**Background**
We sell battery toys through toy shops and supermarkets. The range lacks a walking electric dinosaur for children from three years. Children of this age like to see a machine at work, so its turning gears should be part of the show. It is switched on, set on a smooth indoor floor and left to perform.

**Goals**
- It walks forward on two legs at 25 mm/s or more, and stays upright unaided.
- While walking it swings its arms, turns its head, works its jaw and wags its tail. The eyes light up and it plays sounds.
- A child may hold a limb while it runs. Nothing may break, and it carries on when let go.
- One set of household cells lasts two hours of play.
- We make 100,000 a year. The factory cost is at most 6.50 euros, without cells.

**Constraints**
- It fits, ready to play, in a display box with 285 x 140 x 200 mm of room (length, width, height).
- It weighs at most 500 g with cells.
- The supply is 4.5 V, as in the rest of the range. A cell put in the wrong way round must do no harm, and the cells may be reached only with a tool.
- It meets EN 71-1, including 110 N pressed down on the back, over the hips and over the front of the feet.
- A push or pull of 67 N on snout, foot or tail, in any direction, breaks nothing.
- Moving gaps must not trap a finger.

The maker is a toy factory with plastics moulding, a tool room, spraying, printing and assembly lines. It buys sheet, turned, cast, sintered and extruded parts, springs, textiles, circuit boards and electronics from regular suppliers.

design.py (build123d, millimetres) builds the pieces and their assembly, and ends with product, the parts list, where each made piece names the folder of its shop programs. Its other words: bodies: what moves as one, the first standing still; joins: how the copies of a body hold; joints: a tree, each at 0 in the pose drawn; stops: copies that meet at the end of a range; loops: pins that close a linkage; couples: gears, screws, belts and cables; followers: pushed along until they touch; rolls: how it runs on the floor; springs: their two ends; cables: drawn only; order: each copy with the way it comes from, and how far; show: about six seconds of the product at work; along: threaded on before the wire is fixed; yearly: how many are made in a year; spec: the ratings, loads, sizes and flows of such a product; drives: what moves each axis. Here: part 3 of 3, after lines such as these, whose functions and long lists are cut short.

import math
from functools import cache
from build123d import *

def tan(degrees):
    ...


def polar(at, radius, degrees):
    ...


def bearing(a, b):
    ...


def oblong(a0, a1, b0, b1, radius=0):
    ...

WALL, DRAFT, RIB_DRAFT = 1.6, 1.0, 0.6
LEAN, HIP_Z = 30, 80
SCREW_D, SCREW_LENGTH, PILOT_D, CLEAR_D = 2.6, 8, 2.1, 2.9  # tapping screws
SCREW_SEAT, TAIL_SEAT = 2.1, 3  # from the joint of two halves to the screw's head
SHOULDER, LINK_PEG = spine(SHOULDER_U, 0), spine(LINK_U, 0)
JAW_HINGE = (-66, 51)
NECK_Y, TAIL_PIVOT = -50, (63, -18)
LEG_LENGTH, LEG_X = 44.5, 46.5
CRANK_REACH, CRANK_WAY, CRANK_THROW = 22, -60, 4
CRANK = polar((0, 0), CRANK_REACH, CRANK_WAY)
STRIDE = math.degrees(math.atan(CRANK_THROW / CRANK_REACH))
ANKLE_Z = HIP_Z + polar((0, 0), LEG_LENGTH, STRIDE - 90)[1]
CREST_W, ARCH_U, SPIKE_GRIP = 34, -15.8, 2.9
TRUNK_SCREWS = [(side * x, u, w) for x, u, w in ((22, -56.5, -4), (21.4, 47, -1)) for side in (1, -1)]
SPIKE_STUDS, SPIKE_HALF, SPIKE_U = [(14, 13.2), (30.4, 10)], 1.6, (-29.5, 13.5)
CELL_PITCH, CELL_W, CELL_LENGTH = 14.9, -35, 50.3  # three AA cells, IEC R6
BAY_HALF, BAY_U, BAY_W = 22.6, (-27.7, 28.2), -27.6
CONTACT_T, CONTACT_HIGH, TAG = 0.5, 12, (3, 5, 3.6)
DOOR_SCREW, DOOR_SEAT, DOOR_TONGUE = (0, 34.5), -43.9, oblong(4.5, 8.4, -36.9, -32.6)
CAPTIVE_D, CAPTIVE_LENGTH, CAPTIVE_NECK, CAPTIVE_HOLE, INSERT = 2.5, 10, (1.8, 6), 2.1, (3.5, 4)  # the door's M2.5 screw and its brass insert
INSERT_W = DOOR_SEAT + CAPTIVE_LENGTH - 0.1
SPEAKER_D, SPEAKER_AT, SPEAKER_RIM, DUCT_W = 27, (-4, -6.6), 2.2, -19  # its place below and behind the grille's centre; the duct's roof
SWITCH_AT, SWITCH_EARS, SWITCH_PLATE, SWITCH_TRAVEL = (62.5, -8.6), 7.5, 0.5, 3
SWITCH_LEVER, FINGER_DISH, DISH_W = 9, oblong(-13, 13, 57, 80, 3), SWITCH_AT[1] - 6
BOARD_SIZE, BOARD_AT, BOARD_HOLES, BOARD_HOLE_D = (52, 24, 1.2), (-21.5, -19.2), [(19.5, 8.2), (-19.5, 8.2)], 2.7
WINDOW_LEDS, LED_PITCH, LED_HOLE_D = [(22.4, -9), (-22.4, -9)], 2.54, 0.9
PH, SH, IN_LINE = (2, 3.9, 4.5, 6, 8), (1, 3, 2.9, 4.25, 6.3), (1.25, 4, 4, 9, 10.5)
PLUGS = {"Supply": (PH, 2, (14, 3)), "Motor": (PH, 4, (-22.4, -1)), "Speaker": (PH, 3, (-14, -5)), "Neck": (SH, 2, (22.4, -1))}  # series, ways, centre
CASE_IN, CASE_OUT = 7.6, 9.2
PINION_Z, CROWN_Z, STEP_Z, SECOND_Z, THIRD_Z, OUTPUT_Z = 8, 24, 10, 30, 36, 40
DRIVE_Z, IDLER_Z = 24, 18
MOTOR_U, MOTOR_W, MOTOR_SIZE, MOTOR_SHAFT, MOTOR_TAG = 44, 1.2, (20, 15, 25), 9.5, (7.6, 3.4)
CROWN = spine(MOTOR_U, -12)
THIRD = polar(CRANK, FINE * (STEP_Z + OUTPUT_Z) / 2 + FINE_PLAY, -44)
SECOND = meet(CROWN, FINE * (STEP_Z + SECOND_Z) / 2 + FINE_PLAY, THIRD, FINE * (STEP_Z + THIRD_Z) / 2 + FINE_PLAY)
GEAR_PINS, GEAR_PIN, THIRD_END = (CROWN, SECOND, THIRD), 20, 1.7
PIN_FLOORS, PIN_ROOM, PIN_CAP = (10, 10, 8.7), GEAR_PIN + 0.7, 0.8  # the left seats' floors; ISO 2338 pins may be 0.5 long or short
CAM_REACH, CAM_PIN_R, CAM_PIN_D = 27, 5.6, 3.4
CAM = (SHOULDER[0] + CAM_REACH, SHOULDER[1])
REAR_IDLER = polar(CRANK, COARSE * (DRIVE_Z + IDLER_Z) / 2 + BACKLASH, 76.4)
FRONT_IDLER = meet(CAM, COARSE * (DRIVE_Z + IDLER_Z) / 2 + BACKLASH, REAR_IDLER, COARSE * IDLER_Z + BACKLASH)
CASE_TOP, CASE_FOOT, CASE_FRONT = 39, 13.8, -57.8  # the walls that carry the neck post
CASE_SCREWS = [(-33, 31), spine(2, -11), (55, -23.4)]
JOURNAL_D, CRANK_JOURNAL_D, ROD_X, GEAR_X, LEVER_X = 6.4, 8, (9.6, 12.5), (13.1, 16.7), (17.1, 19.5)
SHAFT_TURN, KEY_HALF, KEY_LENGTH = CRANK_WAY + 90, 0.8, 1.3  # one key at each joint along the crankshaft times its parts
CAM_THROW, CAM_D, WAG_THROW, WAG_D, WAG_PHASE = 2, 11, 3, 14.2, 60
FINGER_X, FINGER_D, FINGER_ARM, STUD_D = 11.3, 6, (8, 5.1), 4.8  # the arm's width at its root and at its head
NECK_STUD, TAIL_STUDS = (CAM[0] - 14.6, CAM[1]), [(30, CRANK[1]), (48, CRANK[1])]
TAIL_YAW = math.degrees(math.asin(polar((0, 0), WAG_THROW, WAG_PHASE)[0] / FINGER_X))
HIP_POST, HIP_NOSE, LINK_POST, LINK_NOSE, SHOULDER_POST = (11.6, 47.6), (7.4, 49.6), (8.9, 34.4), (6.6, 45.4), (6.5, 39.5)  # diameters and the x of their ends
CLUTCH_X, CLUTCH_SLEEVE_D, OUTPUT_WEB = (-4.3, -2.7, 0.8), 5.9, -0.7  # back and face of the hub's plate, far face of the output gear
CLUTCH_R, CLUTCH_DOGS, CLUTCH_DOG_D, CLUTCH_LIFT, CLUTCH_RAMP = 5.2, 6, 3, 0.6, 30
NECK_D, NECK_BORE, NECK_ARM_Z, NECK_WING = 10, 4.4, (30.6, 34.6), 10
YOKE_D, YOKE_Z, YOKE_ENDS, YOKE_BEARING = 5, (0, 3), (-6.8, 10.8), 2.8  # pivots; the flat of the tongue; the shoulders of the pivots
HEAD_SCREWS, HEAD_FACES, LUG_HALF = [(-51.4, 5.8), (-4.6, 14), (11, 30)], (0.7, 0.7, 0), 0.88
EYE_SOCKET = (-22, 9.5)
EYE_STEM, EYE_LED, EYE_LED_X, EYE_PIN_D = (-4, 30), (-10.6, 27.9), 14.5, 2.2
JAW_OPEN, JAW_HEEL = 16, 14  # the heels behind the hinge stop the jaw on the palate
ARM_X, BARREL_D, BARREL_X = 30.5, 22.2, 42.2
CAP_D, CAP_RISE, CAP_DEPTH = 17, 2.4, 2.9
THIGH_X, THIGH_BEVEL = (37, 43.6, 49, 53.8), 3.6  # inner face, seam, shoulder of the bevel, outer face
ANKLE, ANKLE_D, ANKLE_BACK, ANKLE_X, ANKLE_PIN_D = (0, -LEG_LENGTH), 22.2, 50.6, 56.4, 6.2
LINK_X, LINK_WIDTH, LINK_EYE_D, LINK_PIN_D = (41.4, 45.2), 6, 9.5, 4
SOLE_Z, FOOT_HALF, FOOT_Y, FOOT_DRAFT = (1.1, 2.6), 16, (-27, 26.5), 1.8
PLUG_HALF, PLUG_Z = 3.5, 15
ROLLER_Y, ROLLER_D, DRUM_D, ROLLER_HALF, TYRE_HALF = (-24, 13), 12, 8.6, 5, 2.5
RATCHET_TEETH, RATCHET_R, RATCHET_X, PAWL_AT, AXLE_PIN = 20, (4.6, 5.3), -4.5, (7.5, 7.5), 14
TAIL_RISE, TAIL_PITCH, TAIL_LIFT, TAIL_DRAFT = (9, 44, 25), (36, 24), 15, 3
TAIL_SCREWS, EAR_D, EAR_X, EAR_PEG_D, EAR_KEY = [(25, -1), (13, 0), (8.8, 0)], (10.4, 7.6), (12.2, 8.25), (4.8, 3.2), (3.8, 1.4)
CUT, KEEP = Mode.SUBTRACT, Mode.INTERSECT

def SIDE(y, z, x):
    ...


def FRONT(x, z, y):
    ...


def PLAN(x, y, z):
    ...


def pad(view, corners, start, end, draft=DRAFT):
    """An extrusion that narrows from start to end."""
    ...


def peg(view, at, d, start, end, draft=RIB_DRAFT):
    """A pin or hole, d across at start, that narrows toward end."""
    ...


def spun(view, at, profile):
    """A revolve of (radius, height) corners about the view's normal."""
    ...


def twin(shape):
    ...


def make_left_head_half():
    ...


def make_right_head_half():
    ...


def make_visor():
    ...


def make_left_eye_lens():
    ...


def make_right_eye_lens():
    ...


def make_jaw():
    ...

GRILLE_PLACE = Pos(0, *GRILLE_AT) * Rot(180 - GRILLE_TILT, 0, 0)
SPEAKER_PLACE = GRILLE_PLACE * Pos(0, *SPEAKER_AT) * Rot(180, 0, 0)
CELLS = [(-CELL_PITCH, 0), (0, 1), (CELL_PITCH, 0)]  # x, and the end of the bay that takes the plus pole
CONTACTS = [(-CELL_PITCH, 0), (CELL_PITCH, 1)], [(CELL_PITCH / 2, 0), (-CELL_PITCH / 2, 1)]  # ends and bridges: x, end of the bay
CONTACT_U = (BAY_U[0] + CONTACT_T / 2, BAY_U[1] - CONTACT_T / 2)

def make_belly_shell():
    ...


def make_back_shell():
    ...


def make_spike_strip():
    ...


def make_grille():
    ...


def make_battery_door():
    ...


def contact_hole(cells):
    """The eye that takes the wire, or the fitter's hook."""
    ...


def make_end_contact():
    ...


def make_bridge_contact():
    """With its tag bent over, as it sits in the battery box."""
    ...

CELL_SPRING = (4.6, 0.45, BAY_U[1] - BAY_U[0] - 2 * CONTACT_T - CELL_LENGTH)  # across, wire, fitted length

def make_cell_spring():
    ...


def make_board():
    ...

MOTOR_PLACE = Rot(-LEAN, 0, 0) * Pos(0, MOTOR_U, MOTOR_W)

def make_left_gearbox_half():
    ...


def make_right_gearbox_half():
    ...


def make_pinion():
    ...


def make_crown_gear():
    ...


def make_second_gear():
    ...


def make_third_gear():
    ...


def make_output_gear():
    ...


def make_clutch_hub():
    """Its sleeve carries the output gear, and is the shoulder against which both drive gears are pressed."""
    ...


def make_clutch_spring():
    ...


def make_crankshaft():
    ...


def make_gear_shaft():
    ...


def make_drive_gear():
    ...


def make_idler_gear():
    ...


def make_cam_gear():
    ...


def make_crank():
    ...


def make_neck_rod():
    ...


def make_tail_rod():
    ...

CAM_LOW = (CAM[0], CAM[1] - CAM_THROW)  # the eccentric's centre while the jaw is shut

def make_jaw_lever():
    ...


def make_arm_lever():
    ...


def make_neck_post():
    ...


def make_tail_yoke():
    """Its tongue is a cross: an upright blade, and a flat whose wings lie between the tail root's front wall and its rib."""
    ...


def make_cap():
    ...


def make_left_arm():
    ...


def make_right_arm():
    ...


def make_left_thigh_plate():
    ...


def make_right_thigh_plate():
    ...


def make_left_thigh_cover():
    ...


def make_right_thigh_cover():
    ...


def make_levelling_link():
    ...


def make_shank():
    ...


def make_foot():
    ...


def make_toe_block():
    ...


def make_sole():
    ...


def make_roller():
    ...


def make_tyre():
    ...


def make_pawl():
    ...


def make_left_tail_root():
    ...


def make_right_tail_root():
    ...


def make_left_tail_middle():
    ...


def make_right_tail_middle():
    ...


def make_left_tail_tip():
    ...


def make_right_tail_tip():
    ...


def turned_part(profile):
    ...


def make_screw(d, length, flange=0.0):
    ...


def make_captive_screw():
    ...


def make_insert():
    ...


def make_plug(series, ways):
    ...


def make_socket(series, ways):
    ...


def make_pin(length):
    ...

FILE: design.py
def make_cell():
    return turned_part([(0, 0), (6.75, 0), (7.15, 0.5), (7.15, 48.6), (6.75, 49.1), (2.55, 49.1), (2.55, CELL_LENGTH), (0, CELL_LENGTH)])


def make_led():
    with BuildPart() as led:
        add(spun(PLAN, (0, 0), [(0, 0), (1.9, 0), (1.9, 1), (1.5, 1), (1.5, 5.16, 1.4), (0, 5.16)]))
        add(twin(pad(PLAN, oblong(1, 1.5, -0.25, 0.25), 0, -4, 0)))
    return led.part


def make_motor():
    across, flats, length = MOTOR_SIZE
    with BuildPart() as motor:
        with BuildSketch():
            Circle(across / 2)
            Rectangle(across, flats, mode=KEEP)
        extrude(amount=-length)
        add([peg(PLAN, (0, 0), 10, -length, -length - 2, 0), peg(PLAN, (0, 0), 6, 0, 1.6, 0)])
        add([pad(PLAN, oblong(MOTOR_TAG[0] - 0.9, MOTOR_TAG[0] + 0.9, y - 0.15, y + 0.15), -length, -length - 3.6, 0) for y in (MOTOR_TAG[1], -MOTOR_TAG[1])])
        add(peg(PLAN, (0, 0), 2.05, -3, 2, 0), mode=CUT)
    return motor.part


def make_motor_shaft():
    return turned_part([(0, -2.9), (1, -2.9), (1, MOTOR_SHAFT - 0.2), (0.8, MOTOR_SHAFT), (0, MOTOR_SHAFT)])


def make_capacitor():
    with BuildPart() as disc:
        add(spun(SIDE, (0, 2.4), [(0, -0.9), (2, -0.9, 0.8), (2, 0.9, 0.8), (0, 0.9)]))
        add([peg(FRONT, (0, 1.6), 0.5, side * 1, side * (MOTOR_TAG[1] - 0.15), 0) for side in (1, -1)])  # leads to the motor's two tags
    return disc.part


def make_speaker():
    r = SPEAKER_D / 2
    return turned_part([(0, 0.8), (3, 1.4), (r - 1.2, 0.4), (r - 1.2, 0), (r, 0), (r, SPEAKER_RIM), (7, SPEAKER_RIM), (7, SPEAKER_RIM + 2.6),
                        (0, SPEAKER_RIM + 2.6)])

def make_switch():
    with BuildPart() as switch:
        with BuildSketch():
            Rectangle(2 * SWITCH_EARS + 4.5, 5.6)
            with GridLocations(2 * SWITCH_EARS, 0, 2, 1):
                Circle(1.1, mode=CUT)
        extrude(amount=SWITCH_PLATE)
        add([pad(PLAN, oblong(-5.25, 5.25, -2.8, 2.8), 0, 4.5, 0), *(pad(PLAN, oblong(x - 0.2, x + 0.2, -0.8, 0.8), 4.5, 7.5, 0) for x in (-3, 0, 3))])
        half = 1.5 + SWITCH_TRAVEL / 2
        add([pad(PLAN, oblong(-half, half, -1.55, 1.55), -1, 1, 0), pad(PLAN, oblong(-half - 1.1, half + 1.1, -2.05, 2.05), 0.5, 2.6, 0)], mode=CUT)
    return switch.part


def make_switch_knob():
    with BuildPart() as knob:
        add([pad(PLAN, oblong(-1.5, 1.5, -1.5, 1.5), 1, -SWITCH_LEVER, 0), pad(PLAN, oblong(-2.5, 2.5, -2, 2), 0.55, 2.55, 0)])
    return knob.part


# ---------------------------------------------------------------- timing of the gears
def meshed(a, angle, count, b, other):
    """The angle of a gear at b whose teeth fall between those of the gear at a."""
    way = bearing(a, b)
    return way + 180 - (0.5 - (way - angle) * count / 360) * 360 / other


THIRD_TURN = meshed(CRANK, SHAFT_TURN, OUTPUT_Z, THIRD, STEP_Z)
SECOND_TURN = meshed(THIRD, THIRD_TURN, THIRD_Z, SECOND, STEP_Z)
CROWN_TURN = meshed(SECOND, SECOND_TURN, SECOND_Z, CROWN, STEP_Z)
PINION_TURN = (180 - CROWN_TURN * CROWN_Z) / PINION_Z
REAR_TURN = meshed(CRANK, SHAFT_TURN, DRIVE_Z, REAR_IDLER, IDLER_Z)
FRONT_TURN = meshed(REAR_IDLER, REAR_TURN, IDLER_Z, FRONT_IDLER, IDLER_Z)

# ---------------------------------------------------------------- frames
HIP, FLIP, ALONG_X = Pos(0, 0, HIP_Z), Rot(0, 0, 180), Rot(0, 90, 0)
SIDES = (Location(), FLIP)  # left, right
TRUNK, HEAD = HIP * Rot(-LEAN, 0, 0), HIP * Pos(0, *JAW_HINGE)
MOTOR = HIP * MOTOR_PLACE * Rot(180, 0, 90)
SWITCH = TRUNK * Pos(0, *SWITCH_AT)
BOARD = TRUNK * Pos(0, *BOARD_AT)
SPEAKER = TRUNK * SPEAKER_PLACE
SOCKETS = {name: BOARD * Pos(*at, BOARD_SIZE[2]) for name, (_, _, at) in PLUGS.items()}
EYE_PLUG = HEAD * Pos(IN_LINE[3] / 2, *EYE_SOCKET) * Rot(0, -90, 0)
LEGS = [HIP * Rot(-side * STRIDE, 0, 0) for side in (1, -1)]
FEET = [Pos(side * LEG_X, -side * LEG_LENGTH * math.sin(math.radians(STRIDE)), 0) for side in (1, -1)]
YOKE = HIP * Pos(0, *TAIL_PIVOT) * Rot(0, 0, TAIL_YAW)
TAIL = [YOKE * Rot(TAIL_RISE[0], 0, 0)]
for pitch, before, rise in zip(TAIL_PITCH, TAIL_RISE, TAIL_RISE[1:]):
    TAIL.append(TAIL[-1] * Pos(0, pitch, 0) * Rot(rise - before, 0, 0))
BAY_FACE = (BAY_U[0] + CONTACT_T, BAY_U[1] - CONTACT_T)


def axle(at, angle=0.0):
    return HIP * Pos(0, *at) * Rot(angle, 0, 0)


def outward(x):
    """Turns a part's z toward +x, from the given x."""
    return Pos(x, 0, 0) * ALONG_X


def inward(x):
    return Pos(x, 0, 0) * Rot(0, -90, 0)


def upward(x, u, w):
    """The place of a screw that is driven from below."""
    return Pos(x, u, w) * Rot(180, 0, 0)


def in_bay(x, end):
    """Stands a part on the contact at one end of the battery box."""
    return TRUNK * Pos(x, BAY_FACE[end], CELL_W) * Rot((-90, 90)[end], 0, 0)


def contact_place(x, end):
    return TRUNK * Pos(x, CONTACT_U[end] + CONTACT_T / 2, BAY_W) * Rot(90, 0, 0)


if __name__ == "__main__":
    screw, washer_screw, switch_screw = make_screw(SCREW_D, SCREW_LENGTH), make_screw(SCREW_D, SCREW_LENGTH, 10), make_screw(2, 5)
    spike_strip, cap, led, cell, cell_spring = make_spike_strip(), make_cap(), make_led(), make_cell(), make_cell_spring()
    end_contact, bridge_contact, gear_pin, axle_pin = make_end_contact(), make_bridge_contact(), make_pin(GEAR_PIN), make_pin(AXLE_PIN)
    drive_gear, idler_gear, cam_gear, gear_shaft = make_drive_gear(), make_idler_gear(), make_cam_gear(), make_gear_shaft()
    crank, arm_lever, link, shank = make_crank(), make_arm_lever(), make_levelling_link(), make_shank()
    foot, toe_block, sole, roller, tyre, pawl = make_foot(), make_toe_block(), make_sole(), make_roller(), make_tyre(), make_pawl()
    rollers = [place * Pos(0, y, ROLLER_D / 2) for place in FEET for y in ROLLER_Y]
    assembly = Compound(children=[
        TRUNK * make_belly_shell(),  # Belly shell-1
        TRUNK * make_back_shell(),  # Back shell-1
        *[TRUNK * Pos(0, u, CREST_W) * spike_strip for u in SPIKE_U],  # Spike strip
        TRUNK * GRILLE_PLACE * make_grille(),  # Grille-1
        TRUNK * make_battery_door(),  # Battery door-1
        TRUNK * upward(*DOOR_SCREW, DOOR_SEAT) * make_captive_screw(),  # Door screw-1
        TRUNK * Pos(*DOOR_SCREW, INSERT_W) * make_insert(),  # Door insert-1
        *[TRUNK * upward(x, u, w - WALL) * screw for x, u, w in TRUNK_SCREWS],  # Trunk screw
        *[contact_place(*at) * end_contact for at in CONTACTS[0]],  # End contact
        *[contact_place(*at) * bridge_contact for at in CONTACTS[1]],  # Bridge contact
        *[in_bay(x, 1 - plus) * cell_spring for x, plus in CELLS],  # Cell spring
        *[in_bay(x, 1 - plus) * Pos(0, 0, CELL_SPRING[2]) * cell for x, plus in CELLS],  # Cell
        BOARD * make_board(),  # Board-1
        *[BOARD * Pos(*at, BOARD_SIZE[2]) * screw for at in BOARD_HOLES],  # Board screw
        *[BOARD * Pos(*at, BOARD_SIZE[2] + 1.5) * led for at in WINDOW_LEDS],  # Window LED
        SOCKETS["Supply"] * make_socket(*PLUGS["Supply"][:2]),  # Supply socket-1
        SOCKETS["Supply"] * make_plug(*PLUGS["Supply"][:2]),  # Supply plug-1
        SOCKETS["Motor"] * make_socket(*PLUGS["Motor"][:2]),  # Motor socket-1
        SOCKETS["Motor"] * make_plug(*PLUGS["Motor"][:2]),  # Motor plug-1
        SOCKETS["Speaker"] * make_socket(*PLUGS["Speaker"][:2]),  # Speaker socket-1
        SOCKETS["Speaker"] * make_plug(*PLUGS["Speaker"][:2]),  # Speaker plug-1
        SOCKETS["Neck"] * make_socket(*PLUGS["Neck"][:2]),  # Neck socket-1
        SOCKETS["Neck"] * make_plug(*PLUGS["Neck"][:2]),  # Neck plug-1
        SPEAKER * make_speaker(),  # Speaker-1
        SWITCH * make_switch(),  # Switch-1
        SWITCH * Pos(-SWITCH_TRAVEL / 2, 0, 0) * make_switch_knob(),  # Switch knob-1
        *[SWITCH * Pos(side * SWITCH_EARS, 0, SWITCH_PLATE) * switch_screw for side in (1, -1)],  # Switch screw

        HIP * make_left_gearbox_half(),  # Left gearbox half-1
        HIP * make_right_gearbox_half(),  # Right gearbox half-1
        *[axle(at) * inward(-SCREW_SEAT) * screw for at in CASE_SCREWS],  # Gearbox screw
        MOTOR * make_motor(),  # Motor-1
        MOTOR * make_motor_shaft(),  # Motor shaft-1
        MOTOR * Pos(MOTOR_TAG[0], 0, -MOTOR_SIZE[2]) * Rot(180, 0, 0) * make_capacitor(),  # Motor capacitor-1
        TRUNK * Pos(0, MOTOR_U, MOTOR_W - MOTOR_SHAFT) * Rot(0, 0, PINION_TURN) * Rot(0, -90, 0) * make_pinion(),  # Pinion-1
        *[axle(at) * inward(floor) * gear_pin for at, floor in zip(GEAR_PINS, PIN_FLOORS)],  # Gear pin
        axle(CROWN, CROWN_TURN) * make_crown_gear(),  # Crown gear-1
        axle(SECOND, SECOND_TURN) * make_second_gear(),  # Second gear-1
        axle(THIRD, THIRD_TURN) * make_third_gear(),  # Third gear-1
        axle(CRANK, SHAFT_TURN) * make_output_gear(),  # Output gear-1
        axle(CRANK, SHAFT_TURN) * make_clutch_hub(),  # Clutch hub-1
        axle(CRANK) * outward(CLUTCH_X[2]) * make_clutch_spring(),  # Clutch spring-1
        axle(CRANK, SHAFT_TURN) * make_crankshaft(),  # Crankshaft-1
        *[axle(CRANK, SHAFT_TURN) * side * drive_gear for side in SIDES],  # Drive gear
        *[axle(CRANK, SHAFT_TURN) * side * crank for side in SIDES],  # Crank
        *[axle(*at) * gear_shaft for at in ((REAR_IDLER, REAR_TURN), (FRONT_IDLER, FRONT_TURN), (CAM, 0))],  # Gear shaft
        *[axle(REAR_IDLER, REAR_TURN) * side * idler_gear for side in SIDES],  # Rear idler gear
        *[axle(FRONT_IDLER, FRONT_TURN) * side * idler_gear for side in SIDES],  # Front idler gear
        *[axle(CAM) * side * cam_gear for side in SIDES],  # Cam gear
        HIP * make_neck_rod(),  # Neck rod-1
        HIP * Pos(0, polar((0, 0), WAG_THROW, WAG_PHASE)[0], 0) * make_tail_rod(),  # Tail rod-1
        axle(TAIL_STUDS[0]) * outward(ROD_X[1] + 0.2) * washer_screw,  # Rod screw-1
        HIP * make_jaw_lever(),  # Jaw lever-1

        HIP * Pos(0, NECK_Y, 0) * make_neck_post(),  # Neck post-1
        HEAD * make_left_head_half(),  # Left head half-1
        HEAD * make_right_head_half(),  # Right head half-1
        *[HEAD * Pos(0, *at) * inward(-SCREW_SEAT) * screw for at in HEAD_SCREWS],  # Head screw
        HEAD * make_visor(),  # Visor-1
        HEAD * make_left_eye_lens(),  # Left eye lens-1
        HEAD * make_right_eye_lens(),  # Right eye lens-1
        *[HEAD * Pos(0, *EYE_LED) * side * outward(EYE_LED_X) * led for side in SIDES],  # Eye LED
        EYE_PLUG * make_socket(IN_LINE, 2),  # Eye socket-1
        EYE_PLUG * make_plug(IN_LINE, 2),  # Eye plug-1
        HEAD * make_jaw(),  # Jaw-1

        *[axle(SHOULDER) * side * arm_lever for side in (Location(), Rot(0, 180, 0))],  # Arm lever
        axle(SHOULDER) * make_left_arm(),  # Left arm-1
        axle(SHOULDER) * make_right_arm(),  # Right arm-1
        *[axle(SHOULDER) * side * outward(SHOULDER_POST[1]) * washer_screw for side in SIDES],  # Shoulder screw
        *[axle(SHOULDER) * side * Pos(BARREL_X, 0, 0) * cap for side in SIDES],  # Shoulder cap

        LEGS[0] * make_left_thigh_plate(),  # Left thigh plate-1
        LEGS[1] * make_right_thigh_plate(),  # Right thigh plate-1
        LEGS[0] * make_left_thigh_cover(),  # Left thigh cover-1
        LEGS[1] * make_right_thigh_cover(),  # Right thigh cover-1
        *[HIP * side * outward(HIP_NOSE[1]) * washer_screw for side in SIDES],  # Hip screw
        *[leg * Pos(0, *ANKLE) * side * outward(ANKLE_X - CAP_DEPTH) * screw for leg, side in zip(LEGS, SIDES)],  # Ankle screw
        *[leg * Pos(0, *ANKLE) * side * Pos(ANKLE_X, 0, 0) * cap for leg, side in zip(LEGS, SIDES)],  # Ankle cap
        *[axle(LINK_PEG, turn) * side * link for turn, side in zip((-STRIDE, STRIDE), SIDES)],  # Levelling link
        *[place * shank for place in FEET],  # Shank
        *[place * foot for place in FEET],  # Foot
        *[place * toe_block for place in FEET],  # Toe block
        *[place * sole for place in FEET],  # Sole
        *[place * upward(0, 0, PLUG_Z - WALL) * screw for place in FEET],  # Sole screw
        *[place * roller for place in rollers],  # Roller
        *[place * tyre for place in rollers],  # Tyre
        *[place * Pos(0, *PAWL_AT) * pawl for place in rollers],  # Pawl
        *[place * outward(-AXLE_PIN / 2) * axle_pin for place in rollers],  # Roller pin
        *[place * Pos(0, *PAWL_AT) * outward(-AXLE_PIN / 2) * axle_pin for place in rollers],  # Pawl pin

        YOKE * make_tail_yoke(),  # Tail yoke-1
        TAIL[0] * make_left_tail_root(),  # Left tail root-1
        TAIL[0] * make_right_tail_root(),  # Right tail root-1
        TAIL[1] * make_left_tail_middle(),  # Left tail middle-1
        TAIL[1] * make_right_tail_middle(),  # Right tail middle-1
        TAIL[2] * make_left_tail_tip(),  # Left tail tip-1
        TAIL[2] * make_right_tail_tip(),  # Right tail tip-1
        *[section * Pos(0, *at) * inward(-TAIL_SEAT) * screw for section, at in zip(TAIL, TAIL_SCREWS)],  # Tail screw
    ])


# ---------------------------------------------------------------- product
X, Y, Z = [1, 0, 0], [0, 1, 0], [0, 0, 1]
HANDS = (("left", 1), ("right", -1))
WHITE, BLACK, NATURAL, BLUE = "white plastic", "black plastic", "#efece2 plastic", "#4aa3d4 paint"
ACETAL = "acetal (POM)"


def point(place, *local):
    return [round(v, 3) for v in (place * Pos(*local)).position]


def way(place, *local):
    return [round(v, 5) for v in (place * Pos(*local)).position - place.position]


def copies(name, *numbers):
    return [f"{name}-{n}" for n in numbers]


def made(material, finish, *names, folder=None, **words):
    return {name: {"folder": folder or name.lower().replace(" ", "_"), "material": material, "finish": finish, **words} for name in names}


def bought(article, *names, **words):
    return {name: {"bought": article, **words} for name in names}


def pair(name):
    return f"Left {name}", f"Right {name}"


def hinge(name, on, moves, at, axis=X, span=None, **words):
    return {"name": name, "type": "hinge", "on": on, "moves": moves, "at": at, "axis": axis, **({"range": span} if span else {}), **words}


def slide(name, moves, at, axis, span, **words):
    return {"name": name, "type": "slide", "on": "trunk", "moves": moves, "at": at, "axis": axis, "range": span, **words}


def gear_pair(follows, drive, ratio, *between):
    return {"follows": follows, "drive": drive, "ratio": ratio, "between": list(between)}


def slot(slotted, pinned, at, along, axis=X):
    return {"type": "slot", "between": [slotted, pinned], "at": at, "axis": axis, "along": along}


def put(names, source=None, travel=40, **words):
    return {"put": [names] if isinstance(names, str) else names, **({"from": source, "travel": travel} if source else {}), **words}


def group(name, *steps):
    return {"group": name, "steps": list(steps)}


LEFT, RIGHT, UP, DOWN = X, [-1, 0, 0], Z, [0, 0, -1]
BACKWARD, BELLYWARD = way(TRUNK, 0, 0, 1), way(TRUNK, 0, 0, -1)
HIP_SWING, ARM_SWING = (math.degrees(math.asin(throw / reach)) for throw, reach in ((CRANK_THROW, CRANK_REACH), (CAM_PIN_R, CAM_REACH)))
NECK_SWING, TAIL_SWING = (math.degrees(math.asin(throw / FINGER_X)) for throw in (CAM_THROW, WAG_THROW))
WAG_Y, WAG_Z = polar((0, 0), WAG_THROW, WAG_PHASE)

pieces = {
    **made("ABS", WHITE, "Belly shell", "Battery door", "Jaw", "Shank", "Foot", "Sole", *pair("head half"), *pair("arm"),
           *pair("thigh plate"), *pair("thigh cover"),
           *pair("tail root"), *pair("tail middle"), *pair("tail tip")),
    **made("ABS", BLACK, "Visor", "Spike strip", "Toe block"),
    **made("polycarbonate (PC)", BLACK, *pair("gearbox half")),  # ABS would yield at the hip posts
    **made("ABS", "clear", "Back shell"),
    **made("ABS", "#0f4fc0 clear", *pair("eye lens")),
    **made("ABS", BLUE, "Grille"),
    **made("ABS", BLUE, "Shoulder cap", "Ankle cap", folder="cap"),
    **made(ACETAL, NATURAL, "Pinion", "Crown gear", "Second gear", "Third gear", "Output gear", "Clutch hub", "Crank", "Neck rod", "Tail rod", "Jaw lever",
           "Arm lever", "Levelling link", "Neck post", "Tail yoke", "Roller", "Pawl"),
    **made(ACETAL, "#35c4bd plastic", "Cam gear"),
    **made(ACETAL, "#7ed348 plastic", "Drive gear"),
    **made(ACETAL, "#35c4bd plastic", "Rear idler gear", folder="idler_gear"),
    **made(ACETAL, "#7ed348 plastic", "Front idler gear", folder="idler_gear"),
    **made("TPE", "black rubber", "Tyre"),
    **made("cold-drawn free-cutting steel 11SMnPb30+C", "steel", "Crankshaft", "Gear shaft"),  # ordered to yield above 400 MPa
    **made("brass C260", "nickel", "End contact"),
    **made("brass C260", "nickel", "Bridge contact", set=True),
    **made("spring steel", "steel", "Clutch spring"),
    **made("spring steel", "nickel", "Cell spring"),
    **made("FR4", "green", "Board"),
    **bought("TAPPING 2.6x8", "Trunk screw", "Gearbox screw", "Head screw", "Ankle screw", "Sole screw", "Board screw", "Tail screw"),
    **bought("TAPPING 2x5", "Switch screw"),
    **bought("washer-head tapping screw 2.6 x 8, washer 10", "Rod screw", "Shoulder screw", "Hip screw", finish="zinc steel", material="steel", grams=0.8,
             threads=[{"male": True, "d": SCREW_D, "pitch": -1.17, "from": [0, 0, 0], "to": [0, 0, -SCREW_LENGTH]}]),
    **bought("captive pan head screw M2.5 x 10, shank relieved to 1.8", "Door screw", finish="zinc steel", material="steel", grams=0.5,
             threads=[{"male": True, "d": CAPTIVE_D, "pitch": 0.45, "from": [0, 0, -CAPTIVE_NECK[1]], "to": [0, 0, -CAPTIVE_LENGTH]}]),
    **bought("INSERT M2.5x4", "Door insert"),
    **bought("ISO2338 2x20", "Gear pin"),
    **bought("ISO2338 2x14", "Roller pin", "Pawl pin"),
    **bought("CELL AA", "Cell"),
    **bought("LED 3", "Window LED", "Eye LED"),
    **bought("brushed DC motor 130, 4.5 V 1.2 W", "Motor", finish="zinc steel", material="steel", grams=17),
    **bought("brushed DC motor 130, 4.5 V 1.2 W", "Motor shaft", finish="steel", material="steel", grams=0.3),
    **bought("ceramic disc capacitor 100 nF 50 V", "Motor capacitor", finish="#c9822f plastic", material="ceramic", grams=0.1),
    **bought("speaker 27 mm, 32 ohm 0.25 W", "Speaker", finish="black plastic", material="steel", grams=5),
    **bought("slide switch SS-12F15, 9 mm lever, 1 A 30 V", "Switch", finish="zinc steel", material="steel", grams=1),
    **bought("slide switch SS-12F15, 9 mm lever, 1 A 30 V", "Switch knob", finish=BLACK, material="PA6", grams=0.1),
}
for name, article in (("Supply", "JST PH 2 way"), ("Motor", "JST PH 4 way"), ("Speaker", "JST PH 3 way"), ("Neck", "JST SH 2 way"),
                      ("Eye", "1.25 mm wire-to-wire 2 way")):
    for half in ("socket", "plug"):
        pieces |= bought(f"{article} {half}", f"{name} {half}", finish=NATURAL, material="PA6", grams=0.1)

bodies = {
    "trunk": ["Belly shell-1"],
    "switch knob": ["Switch knob-1"],
    "rotor": ["Motor shaft-1", "Pinion-1"],
    **{name.lower(): [f"{name}-1"] for name in ("Crown gear", "Second gear", "Third gear", "Neck rod", "Tail rod", "Jaw lever", "Jaw")},
    "crankshaft": ["Crankshaft-1", "Clutch hub-1", "Clutch spring-1", *copies("Drive gear", 1, 2), *copies("Crank", 1, 2)],
    "output gear": ["Output gear-1"],
    "rear idlers": ["Gear shaft-1", *copies("Rear idler gear", 1, 2)],
    "front idlers": ["Gear shaft-2", *copies("Front idler gear", 1, 2)],
    "cams": ["Gear shaft-3", *copies("Cam gear", 1, 2)],
    "head": ["Neck post-1", "Left head half-1", "Right head half-1", "Visor-1", "Left eye lens-1", "Right eye lens-1", *copies("Eye LED", 1, 2),
             "Eye socket-1", "Eye plug-1", *copies("Head screw", 1, 2, 3)],
    "tail root": ["Tail yoke-1", "Left tail root-1", "Right tail root-1", "Tail screw-1"],
    "tail middle": ["Left tail middle-1", "Right tail middle-1", "Tail screw-2"],
    "tail tip": ["Left tail tip-1", "Right tail tip-1", "Tail screw-3"],
}

joins = [
    *([f"Spike strip-{n}", "Back shell-1", "glue"] for n in (1, 2)),
    ["Grille-1", "Belly shell-1", "snap"], ["Speaker-1", "Belly shell-1", "glue"], ["Door insert-1", "Belly shell-1", "press"],
    *([part, "Board-1", "solder"] for part in (*copies("Window LED", 1, 2), *(f"{name} socket-1" for name in PLUGS))),
    *([f"{name} plug-1", f"{name} socket-1", "press"] for name in (*PLUGS, "Eye")), ["Eye socket-1", "Left head half-1", "glue"],
    *([contact, "Belly shell-1", "press"] for contact in copies("End contact", 1, 2)),  # the wire soldered in the eye keeps each from pulling out
    *([contact, "Belly shell-1", "stake"] for contact in copies("Bridge contact", 1, 2)),  # the tag is bent over behind the box
    ["Cell spring-1", "Bridge contact-2", "solder"], ["Cell spring-2", "Bridge contact-1", "solder"], ["Cell spring-3", "End contact-2", "solder"],
    ["Motor capacitor-1", "Motor-1", "solder"], ["Pinion-1", "Motor shaft-1", "press"],
    *([pin, "Left gearbox half-1", "press"] for pin in copies("Gear pin", 1, 2, 3)),
    ["Left eye lens-1", "Right eye lens-1", "glue"],
]

joints = [
    hinge("crank", "trunk", "crankshaft", point(HIP, 0, *CRANK)),
    *(hinge(name, "trunk", name, point(HIP, 0, *at)) for name, at in (
        ("third gear", THIRD), ("second gear", SECOND), ("crown gear", CROWN), ("rear idlers", REAR_IDLER), ("front idlers", FRONT_IDLER), ("cams", CAM))),
    {**slide("clutch", "output gear", point(HIP, CLUTCH_X[1], *CRANK), LEFT, [0, CLUTCH_LIFT]), "on": "crankshaft"},  # lifts, and slips, when a limb is held
    hinge("motor", "trunk", "rotor", point(MOTOR, 0, 0, 0), BACKWARD),
    slide("switch", "switch knob", point(SWITCH, 0, 0, 0), LEFT, [0, SWITCH_TRAVEL], holds_by=["Switch-1", "Switch knob-1"]),
    slide("neck rod", "neck rod", point(HIP, FINGER_X, *NECK_STUD), Y, [-CAM_THROW, CAM_THROW]),
    hinge("neck", "trunk", "head", point(HIP, 0, NECK_Y, CASE_TOP), Z, [-NECK_SWING, NECK_SWING]),
    hinge("jaw lever", "trunk", "jaw lever", point(HIP, -FINGER_X, *SHOULDER), X, [0, 8.5]),
    hinge("jaw", "head", "jaw", point(HEAD, 0, 0, 0), X, [0, JAW_OPEN]),
    slide("tail rod", "tail rod", point(HIP, FINGER_X, *TAIL_STUDS[0]), Y, [-WAG_THROW - WAG_Y, WAG_THROW - WAG_Y]),
    hinge("tail", "trunk", "tail root", point(YOKE, 0, 0, 0), Z, [-TAIL_SWING - TAIL_YAW, TAIL_SWING - TAIL_YAW]),
    hinge("tail middle", "tail root", "tail middle", point(TAIL[1], 0, 0, 0), way(YOKE, *X), [0, TAIL_LIFT]),
    hinge("tail tip", "tail middle", "tail tip", point(TAIL[2], 0, 0, 0), way(YOKE, *X), [0, TAIL_LIFT]),
]

loops = [
    slot("neck rod", "cams", point(HIP, FINGER_X, *CAM_LOW), Z),
    slot("neck rod", "head", point(HIP, FINGER_X, NECK_Y, sum(NECK_ARM_Z) / 2), X, Z),
    slot("jaw lever", "cams", point(HIP, -FINGER_X, *CAM_LOW), [0, *polar((0, 0), 1, bearing(SHOULDER, CAM_LOW))]),
    slot("tail rod", "crankshaft", point(axle(CRANK), FINGER_X, WAG_Y, WAG_Z), Z),
    slot("tail rod", "tail root", point(YOKE, FINGER_X, 0, sum(YOKE_Z) / 2), X, Z),
]
followers = [{"joint": "jaw", "between": ["Jaw-1", "Jaw lever-1"], "toward": 1}]
foot_steps, limb_steps = [], []

for n, (hand, side) in enumerate(HANDS, 1):
    Hand, leg, outside, stand = hand.title(), LEGS[n - 1], [side, 0, 0], FEET[n - 1]
    swing = [side * STRIDE - HIP_SWING, side * STRIDE + HIP_SWING]
    bodies |= {
        f"{hand} arm": [f"Arm lever-{n}", f"{Hand} arm-1", f"Shoulder cap-{n}"],
        f"{hand} leg": [f"{Hand} thigh plate-1", f"{Hand} thigh cover-1", f"Ankle screw-{n}", f"Ankle cap-{n}"],
        f"{hand} link": [f"Levelling link-{n}"],
        f"{hand} foot": [f"{name}-{n}" for name in ("Shank", "Foot", "Toe block", "Sole", "Sole screw")] + copies("Roller pin", 2 * n - 1,
            2 * n) + copies("Pawl pin", 2 * n - 1, 2 * n),
    }
    joins += [[f"{gear}-{n}", shaft, "press"] for gear, shaft in (
        ("Drive gear", "Crankshaft-1"), ("Crank", "Crankshaft-1"), ("Rear idler gear", "Gear shaft-1"), ("Front idler gear", "Gear shaft-2"),
        ("Cam gear", "Gear shaft-3"))]
    joins += [[f"Eye LED-{n}", f"{Hand} eye lens-1", "glue"], [f"Shoulder cap-{n}", f"{Hand} arm-1", "glue"],
              [f"Ankle cap-{n}", f"{Hand} thigh cover-1", "glue"], [f"{Hand} thigh cover-1", f"{Hand} thigh plate-1", "press"]]
    joints += [
        hinge(f"{hand} shoulder", "trunk", f"{hand} arm", point(HIP, side * ARM_X, *SHOULDER), X, [-ARM_SWING, ARM_SWING]),
        hinge(f"{hand} hip", "trunk", f"{hand} leg", point(HIP, side * THIGH_X[0], 0, 0), X, swing),
        hinge(f"{hand} link", "trunk", f"{hand} link", point(HIP, side * LINK_X[0], *LINK_PEG), X, swing),
        hinge(f"{hand} ankle", f"{hand} leg", f"{hand} foot", point(stand, 0, 0, ANKLE_Z), X, [-swing[1], -swing[0]]),
    ]
    loops += [
        slot(f"{hand} arm", "cams", point(axle(CAM), side * LEVER_X[0], -side * CAM_PIN_R, 0), Y),
        slot(f"{hand} leg", "crankshaft", point(HIP, side * THIGH_X[0], *polar(CRANK, CRANK_THROW, CRANK_WAY - side * 90)),
             way(leg, 0, *polar((0, 0), 1, CRANK_WAY))),
        {"between": [f"{hand} link", f"{hand} foot"], "at": point(stand, 0, LINK_PEG[0], ANKLE_Z + LINK_PEG[1]), "axis": X},
    ]
    sole_steps = [put(f"Sole-{n}")]
    for k, (end, y) in enumerate(zip(("front", "rear"), ROLLER_Y), 2 * n - 1):
        roller_name, pawl_name = f"{hand} {end} roller", f"{hand} {end} pawl"
        bodies |= {roller_name: [f"Roller-{k}", f"Tyre-{k}"], pawl_name: [f"Pawl-{k}"]}
        joins += [[f"Tyre-{k}", f"Roller-{k}", "press"], [f"Roller pin-{k}", f"Sole-{n}", "press"], [f"Pawl pin-{k}", f"Sole-{n}", "press"]]
        joints += [hinge(roller_name, f"{hand} foot", roller_name, point(stand, 0, y, ROLLER_D / 2)),
                   hinge(pawl_name, f"{hand} foot", pawl_name, point(stand, 0, y + PAWL_AT[0], ROLLER_D / 2 + PAWL_AT[1]), X, [-19, 1.5])]
        followers.append({"joint": pawl_name, "between": [f"Pawl-{k}", f"Roller-{k}"], "toward": 1})
        foot_steps.append(group(roller_name, put(f"Roller-{k}"), put(f"Tyre-{k}", LEFT, 15)))
        sole_steps += [put(f"@{roller_name}", UP, 25), put(f"Roller pin-{k}", LEFT, 30), put(f"Pawl-{k}", UP, 20), put(f"Pawl pin-{k}", LEFT, 30)]
    foot_steps += [group(f"{hand} sole", *sole_steps),
                   group(f"{hand} foot", put(f"Foot-{n}"), put(f"Toe block-{n}", [0, -tan(FOOT_DRAFT), -1], 25), put(f"@{hand} sole", DOWN, 25),
                         put(f"Shank-{n}", UP, 25), put(f"Sole screw-{n}", DOWN, 30))]
    limb_steps += [put(name, outside) for name in (
        f"{Hand} thigh plate-1", f"Hip screw-{n}", f"Levelling link-{n}", f"@{hand} foot", f"{Hand} thigh cover-1", f"Ankle screw-{n}", f"Ankle cap-{n}",
        f"{Hand} arm-1", f"Shoulder screw-{n}", f"Shoulder cap-{n}")]

TAIL_LEFT, TAIL_RIGHT = way(YOKE, *LEFT), way(YOKE, *RIGHT)
order = [
    group("motor", put(["Motor-1", "Motor shaft-1"]), put("Pinion-1", BELLYWARD, 15), put("Motor capacitor-1", BACKWARD, 15)),
    group("gearbox", put("Left gearbox half-1"), put(copies("Gear pin", 1, 2, 3), RIGHT),
          *(put(name, RIGHT) for name in ("Second gear-1", "Crown gear-1", "@motor", "Neck post-1", "Tail yoke-1")),
          put("Tail rod-1", LEFT), put("Rod screw-1", LEFT), put("Drive gear-1", LEFT, 50), put("Crankshaft-1", RIGHT, 80),
          *(put(name, RIGHT, 60) for name in ("Clutch spring-1", "Output gear-1", "Clutch hub-1", "Third gear-1", "Right gearbox half-1")),
          put(copies("Gearbox screw", 1, 2, 3), RIGHT), put("Drive gear-2", RIGHT, 50), put("Neck rod-1", LEFT), put("Jaw lever-1", RIGHT),
          *(step for k, gear in enumerate(("Rear idler gear", "Front idler gear", "Cam gear"), 1)
            for step in (put(f"{gear}-1", LEFT), put(f"Gear shaft-{k}", RIGHT, 70), put(f"{gear}-2", RIGHT))),
          put(["Arm lever-1", "Crank-1"], LEFT), put(["Arm lever-2", "Crank-2"], RIGHT)),
    *(group(contact.lower(), put(contact), put(spring, way(TRUNK, 0, toward, 0), 10)) for contact, spring, toward in (
        ("Bridge contact-1", "Cell spring-2", 1), ("Bridge contact-2", "Cell spring-1", -1), ("End contact-2", "Cell spring-3", -1))),
    group("back", put("Back shell-1"), put(copies("Spike strip", 1, 2), BACKWARD, 15)),
    group("visor", put("Visor-1"), put("Left eye lens-1", LEFT), put("Right eye lens-1", RIGHT),
          *(put(f"Eye LED-{n}", path=[[-6.5 * side, 0, 0], [0, 0, -40]]) for n, (_, side) in enumerate(HANDS, 1))),
    group("board", put("Board-1"), put([*copies("Window LED", 1, 2), *(f"{name} socket-1" for name in PLUGS)], BACKWARD, 15)),
    *foot_steps,
    put("Belly shell-1"), put("Grille-1", way(TRUNK * GRILLE_PLACE, *UP), 15),
    put(["End contact-1", "@bridge contact-1", "@bridge contact-2", "@end contact-2"], BELLYWARD),
    put(["Switch-1", "Switch knob-1"], BACKWARD), put("Door insert-1", BACKWARD), put("Speaker-1", BACKWARD, 50), put("@board", BACKWARD, 50),
    put([*copies("Board screw", 1, 2), *copies("Switch screw", 1, 2), "Supply plug-1", "Speaker plug-1"], BACKWARD),
    # The neck lead's small plug is dropped through the neck post before the gearbox goes in; both plugs then go into sockets beside the gears.
    put("@gearbox", BACKWARD, 60), put(["Motor plug-1", "Neck plug-1"], BACKWARD, 60),
    put("@back", BACKWARD, 70), put(copies("Trunk screw", 1, 2, 3, 4), BELLYWARD, 60),
    put("Jaw-1", path=[[0, 0, 4], [0, -60, 0]]), put("Left head half-1", LEFT), put("Right head half-1", RIGHT), put("Head screw-3", RIGHT),
    put("Eye socket-1", UP), put("Eye plug-1", path=[[-8.5, 0, 0], [0, 0, 40]]),  # the eyes' lead is long enough to plug in with the visor held above
    put("@visor", UP, 50), put(copies("Head screw", 1, 2), RIGHT),
    *(step for k, part in enumerate(("root", "middle", "tip"), 1) for step in (
        put(f"Left tail {part}-1", TAIL_LEFT), put(f"Right tail {part}-1", TAIL_RIGHT), put(f"Tail screw-{k}", TAIL_RIGHT))),
    *limb_steps,
    put(copies("Cell", 1, 2, 3), BELLYWARD, 25),
    put("Battery door-1", path=[way(TRUNK, 0, 2.2, -1.5), way(TRUNK, 0, 0, -25)], turn={"at": point(TRUNK, 0, -35.5, -40), "axis": X, "angle": -4}),
    put("Door screw-1", BELLYWARD, 20),
]


def wire(colour, first, last, stops, head=(), d=0.9):
    """Hook-up wire through points of the trunk, then of the head; first and last are its ways at the two ends."""
    places = [("trunk", Vector(point(TRUNK, *p))) for p in stops] + [("head", Vector(point(HEAD, *p))) for p in head]
    runs = [(b - a).normalized() for (_, a), (_, b) in zip(places, places[1:])]
    ways = [Vector(first), *((a + b).normalized() for a, b in zip(runs, runs[1:])), Vector(last)]
    return {"d": d, "finish": f"{colour} plastic", "through": [[body, [round(v, 2) for v in at], [round(v, 3) for v in along]]
        for (body, at), along in zip(places, ways)]}


def plug(name, n):
    """Where a wire leaves the front (0) or the rear (1) way of a plug on the board."""
    series, ways, (x, u) = PLUGS[name]
    return x, BOARD_AT[0] + u + (n - 0.5) * (ways - 1) * series[0], BOARD_AT[1] + BOARD_SIZE[2] + series[4]

def in_trunk(x, y, z):
    return x, *polar(polar((0, 0), y, LEAN), z, 90 + LEAN)


def eye_plug(x, n):
    return x, EYE_SOCKET[0] + (n - 0.5) * IN_LINE[0], EYE_SOCKET[1]


def neck_wire(colour, n):
    x, neck, pin = 1.2 * n - 0.6, NECK_Y - JAW_HINGE[0], plug("Neck", n)
    low = [(pin[0] - 1, pin[1] - 4, -7.6 + 1.2 * n), (17, -35, -10 + 1.2 * n), (10.5, -42, -15.4 + 1.2 * n), (x + 3.4, -46.6, -16.8 + 0.8 * n),
           *(in_trunk(x, NECK_Y, z) for z in (CASE_FOOT - 0.5, CASE_FOOT + 5, CASE_TOP))]
    high = [(x, neck, 8), (x, neck, 16), (x + 1.5, neck - 4.4, 21.5), (5 + x, 2, 22), (9 + x, -9, 19.5), (12 + x, -17, 14), eye_plug(9, n),
            eye_plug(IN_LINE[3] / 2, n)]
    return wire(colour, BACKWARD, RIGHT, [pin, *low], high, THIN_WIRE)


def eye_leg(side, n):
    return side * (EYE_LED_X - 3.6), EYE_LED[0], EYE_LED[1] + (n - 0.5) * LED_PITCH


def eye_wire(colour, n):
    """From the eye plug to the right eye, with a loop that lies in the snout."""
    z, start = 1.2 * n, eye_plug(IN_LINE[3] / 2 - IN_LINE[4], n)
    return wire(colour, RIGHT, RIGHT, [], [start, (-11, -25 + z, 12 + z), (-10, -34, 13 + z), (-4, -41, 13 + z), (5, -39, 15 + z), (7, -30, 20 + z),
                                           (3, -22, 24 + z), (-4, -14, 26 + 2 * z), eye_leg(-1, n)], THIN_WIRE)


def motor_wire(colour, n):
    pin, out, tag = plug("Motor", 1 - n), 1.3 * n, (MOTOR_TAG[1] * (2 * n - 1), MOTOR_U - MOTOR_TAG[0], MOTOR_W + MOTOR_SIZE[2] + 3)
    return wire(colour, BACKWARD, way(TRUNK, 0.5, 0.85, 0), [
        pin, (pin[0] - out, pin[1] + 3.6, -6.6), (pin[0] - out, -8, -10), (-21 - out, 0, -15), (-20 - out, 8, -21), (-20 - out, 26, -21),
        (-17 - out, 35.5, -13), (-12.5 - out, 36, 6), (-12.5 - out, 33 - out, 23.4), (-8.5 + n, 32.5 - out, 29.6), tag])


def speaker_wire(colour, n):
    pin, tag = plug("Speaker", n), point(SPEAKER_PLACE, -10, 4 * n - 2, SPEAKER_RIM)
    return wire(colour, BACKWARD, way(SPEAKER, *DOWN), [
        pin, (pin[0] + 1.2 * n, pin[1] - 3.6, -6.6 + 0.6 * n), (-13 + 1.2 * n, -36, -11), (-11 + n, -36 + n, -21), tag])


# Supply: three AA cells, 4.5 V, through the slide switch to J1 (2 A), then a MOSFET against reversed cells and a resettable fuse.
# Motor rail 4.5 V, 0.4 A walking and 1.3 A for some 30 ms at the start (3.4 ohm): from J2 to the motor's tags, with a flyback diode.
# An 8 A MOSFET starts the motor after the switch has closed, so the switch only carries that peak.
# The voice chip comes programmed with sounds, flashes and the motor's output, and runs down to 2 V behind a diode and a capacitor of its own.
# LEDs 15 mA a pair, through a transistor: the window's stand on the board; the eyes' hang on J4, the neck lead and a plug in the head.
# Speaker 32 ohm, 0.1 A: a transistor and 10 ohm, from J3. No two plugs are alike. There are no brakes, encoders or sensors.
THIN_WIRE, TAG_W, LUG_W = 0.8, BAY_W + contact_hole(1)[0][1], SWITCH_AT[1] + 6.5
REARWARD = way(TRUNK, *Y)
cables = [
    wire("red", REARWARD, LEFT, [(-CELL_PITCH, CONTACT_U[0], TAG_W - 0.6), (-14.9, -12, -24.2), (-19.3, 6, -24.4), (-19.3, 28, -24.4), (-12.6, 44, -15),
                                 (-11, 57, -4), (-6, SWITCH_AT[0] + 1.8, LUG_W), (0, SWITCH_AT[0] + 0.7, LUG_W)]),
    wire("red", LEFT, BELLYWARD, [(3, SWITCH_AT[0], LUG_W), (10.4, 58.5, -3.5), (12, 44, -15), (20.5, 29, -20.5), (21.5, 8, -20.5), (21.5, -5, -13),
                                  (17.6, -16.6, -6.6), plug("Supply", 0)]),
    wire("black", way(TRUNK, 0.8, -0.6, 0), BELLYWARD, [(CELL_PITCH, CONTACT_U[1], TAG_W - 0.6), (19.4, 22.4, -24.2), (19.5, 6, -21), (18.8, -3, -13),
                                                        (15.4, -13.6, -6.8), plug("Supply", 1)]),
    *(speaker_wire(colour, n) for n, colour in enumerate(("white", "blue"))),
    *(motor_wire(colour, n) for n, colour in enumerate(("red", "blue"))),
    *(lead(colour, n) for lead in (neck_wire, eye_wire) for n, colour in enumerate(("black", "orange"))),
    *(wire(colour, LEFT, LEFT, [], [eye_leg(-1, n), (0, EYE_LED[0] - 6, eye_leg(1, n)[2] + 2), eye_leg(1, n)], THIN_WIRE)
      for n, colour in enumerate(("black", "orange"))),
]

product = {
    "name": "Walking gear dinosaur toy",
    "yearly": 100000,
    "pieces": pieces,
    "bodies": bodies,
    "joins": joins,
    "joints": joints,
    "loops": loops,
    "followers": followers,
    "springs": [{"copy": "Clutch spring-1", "from": ["output gear", point(HIP, CLUTCH_X[2], *CRANK)], "to": ["crankshaft", point(HIP, CASE_IN, *CRANK)]}],
    "couples": [
        gear_pair("third gear", "crank", -OUTPUT_Z / STEP_Z, "Third gear-1", "Output gear-1"),
        gear_pair("second gear", "third gear", -THIRD_Z / STEP_Z, "Second gear-1", "Third gear-1"),
        gear_pair("crown gear", "second gear", -SECOND_Z / STEP_Z, "Crown gear-1", "Second gear-1"),
        gear_pair("motor", "crown gear", -CROWN_Z / PINION_Z, "Pinion-1", "Crown gear-1"),
        gear_pair("rear idlers", "crank", -DRIVE_Z / IDLER_Z, "Rear idler gear-1", "Drive gear-1"),
        gear_pair("front idlers", "rear idlers", -1, "Front idler gear-1", "Rear idler gear-1"),
        gear_pair("cams", "front idlers", -IDLER_Z / DRIVE_Z, "Cam gear-1", "Front idler gear-1"),
    ],
    "stops": [{"joint": "jaw", "at": JAW_OPEN, "between": ["Jaw-1", "Left head half-1"]}]
    + [{"joint": f"tail {part}", "at": at, "between": [f"Left tail {part}-1", f"Left tail {before}-1"]}
       for before, part in (("root", "middle"), ("middle", "tip")) for at in (0, TAIL_LIFT)],
    # Rated: 1 mN m at 9,000 rpm through 129.6 to 1, less a third lost. Peak: where the clutch slips.
    "drives": [{"joint": "crank", "by": ["Motor-1", "Motor shaft-1"], "rated": 0.085, "peak": 0.15, "speed": 420}],
    # A foot's rollers stand locked while it pushes, and run twice as fast while it swings forward
    "rolls": {"along": [0, -1, 0], "wheels": [[f"{hand} {end} roller", f"Tyre-{2 * n + k + 1}"] for n, (hand, _) in enumerate(HANDS)
                                              for k, end in enumerate(("front", "rear"))]},
    "cables": cables,
    "order": order,
    "show": [{"move": {"switch": SWITCH_TRAVEL}, "seconds": 0.4}, {"light": True, "seconds": 0.4},
             {"move": {"crank": 1440, "roll": 128}, "seconds": 5, "steady": True}],
    "spec": {"size": [255, 125, 180], "grams": 415, "volts": 4.5,
             # The compression test of EN 71-1, over the hips and over the front rollers.
             "loads": [{"on": "Back shell-1", "newtons": 110, "way": DOWN, "at": point(TRUNK, 0, *at)} for at in ((-20, CREST_W), (-39, 29))]},
}
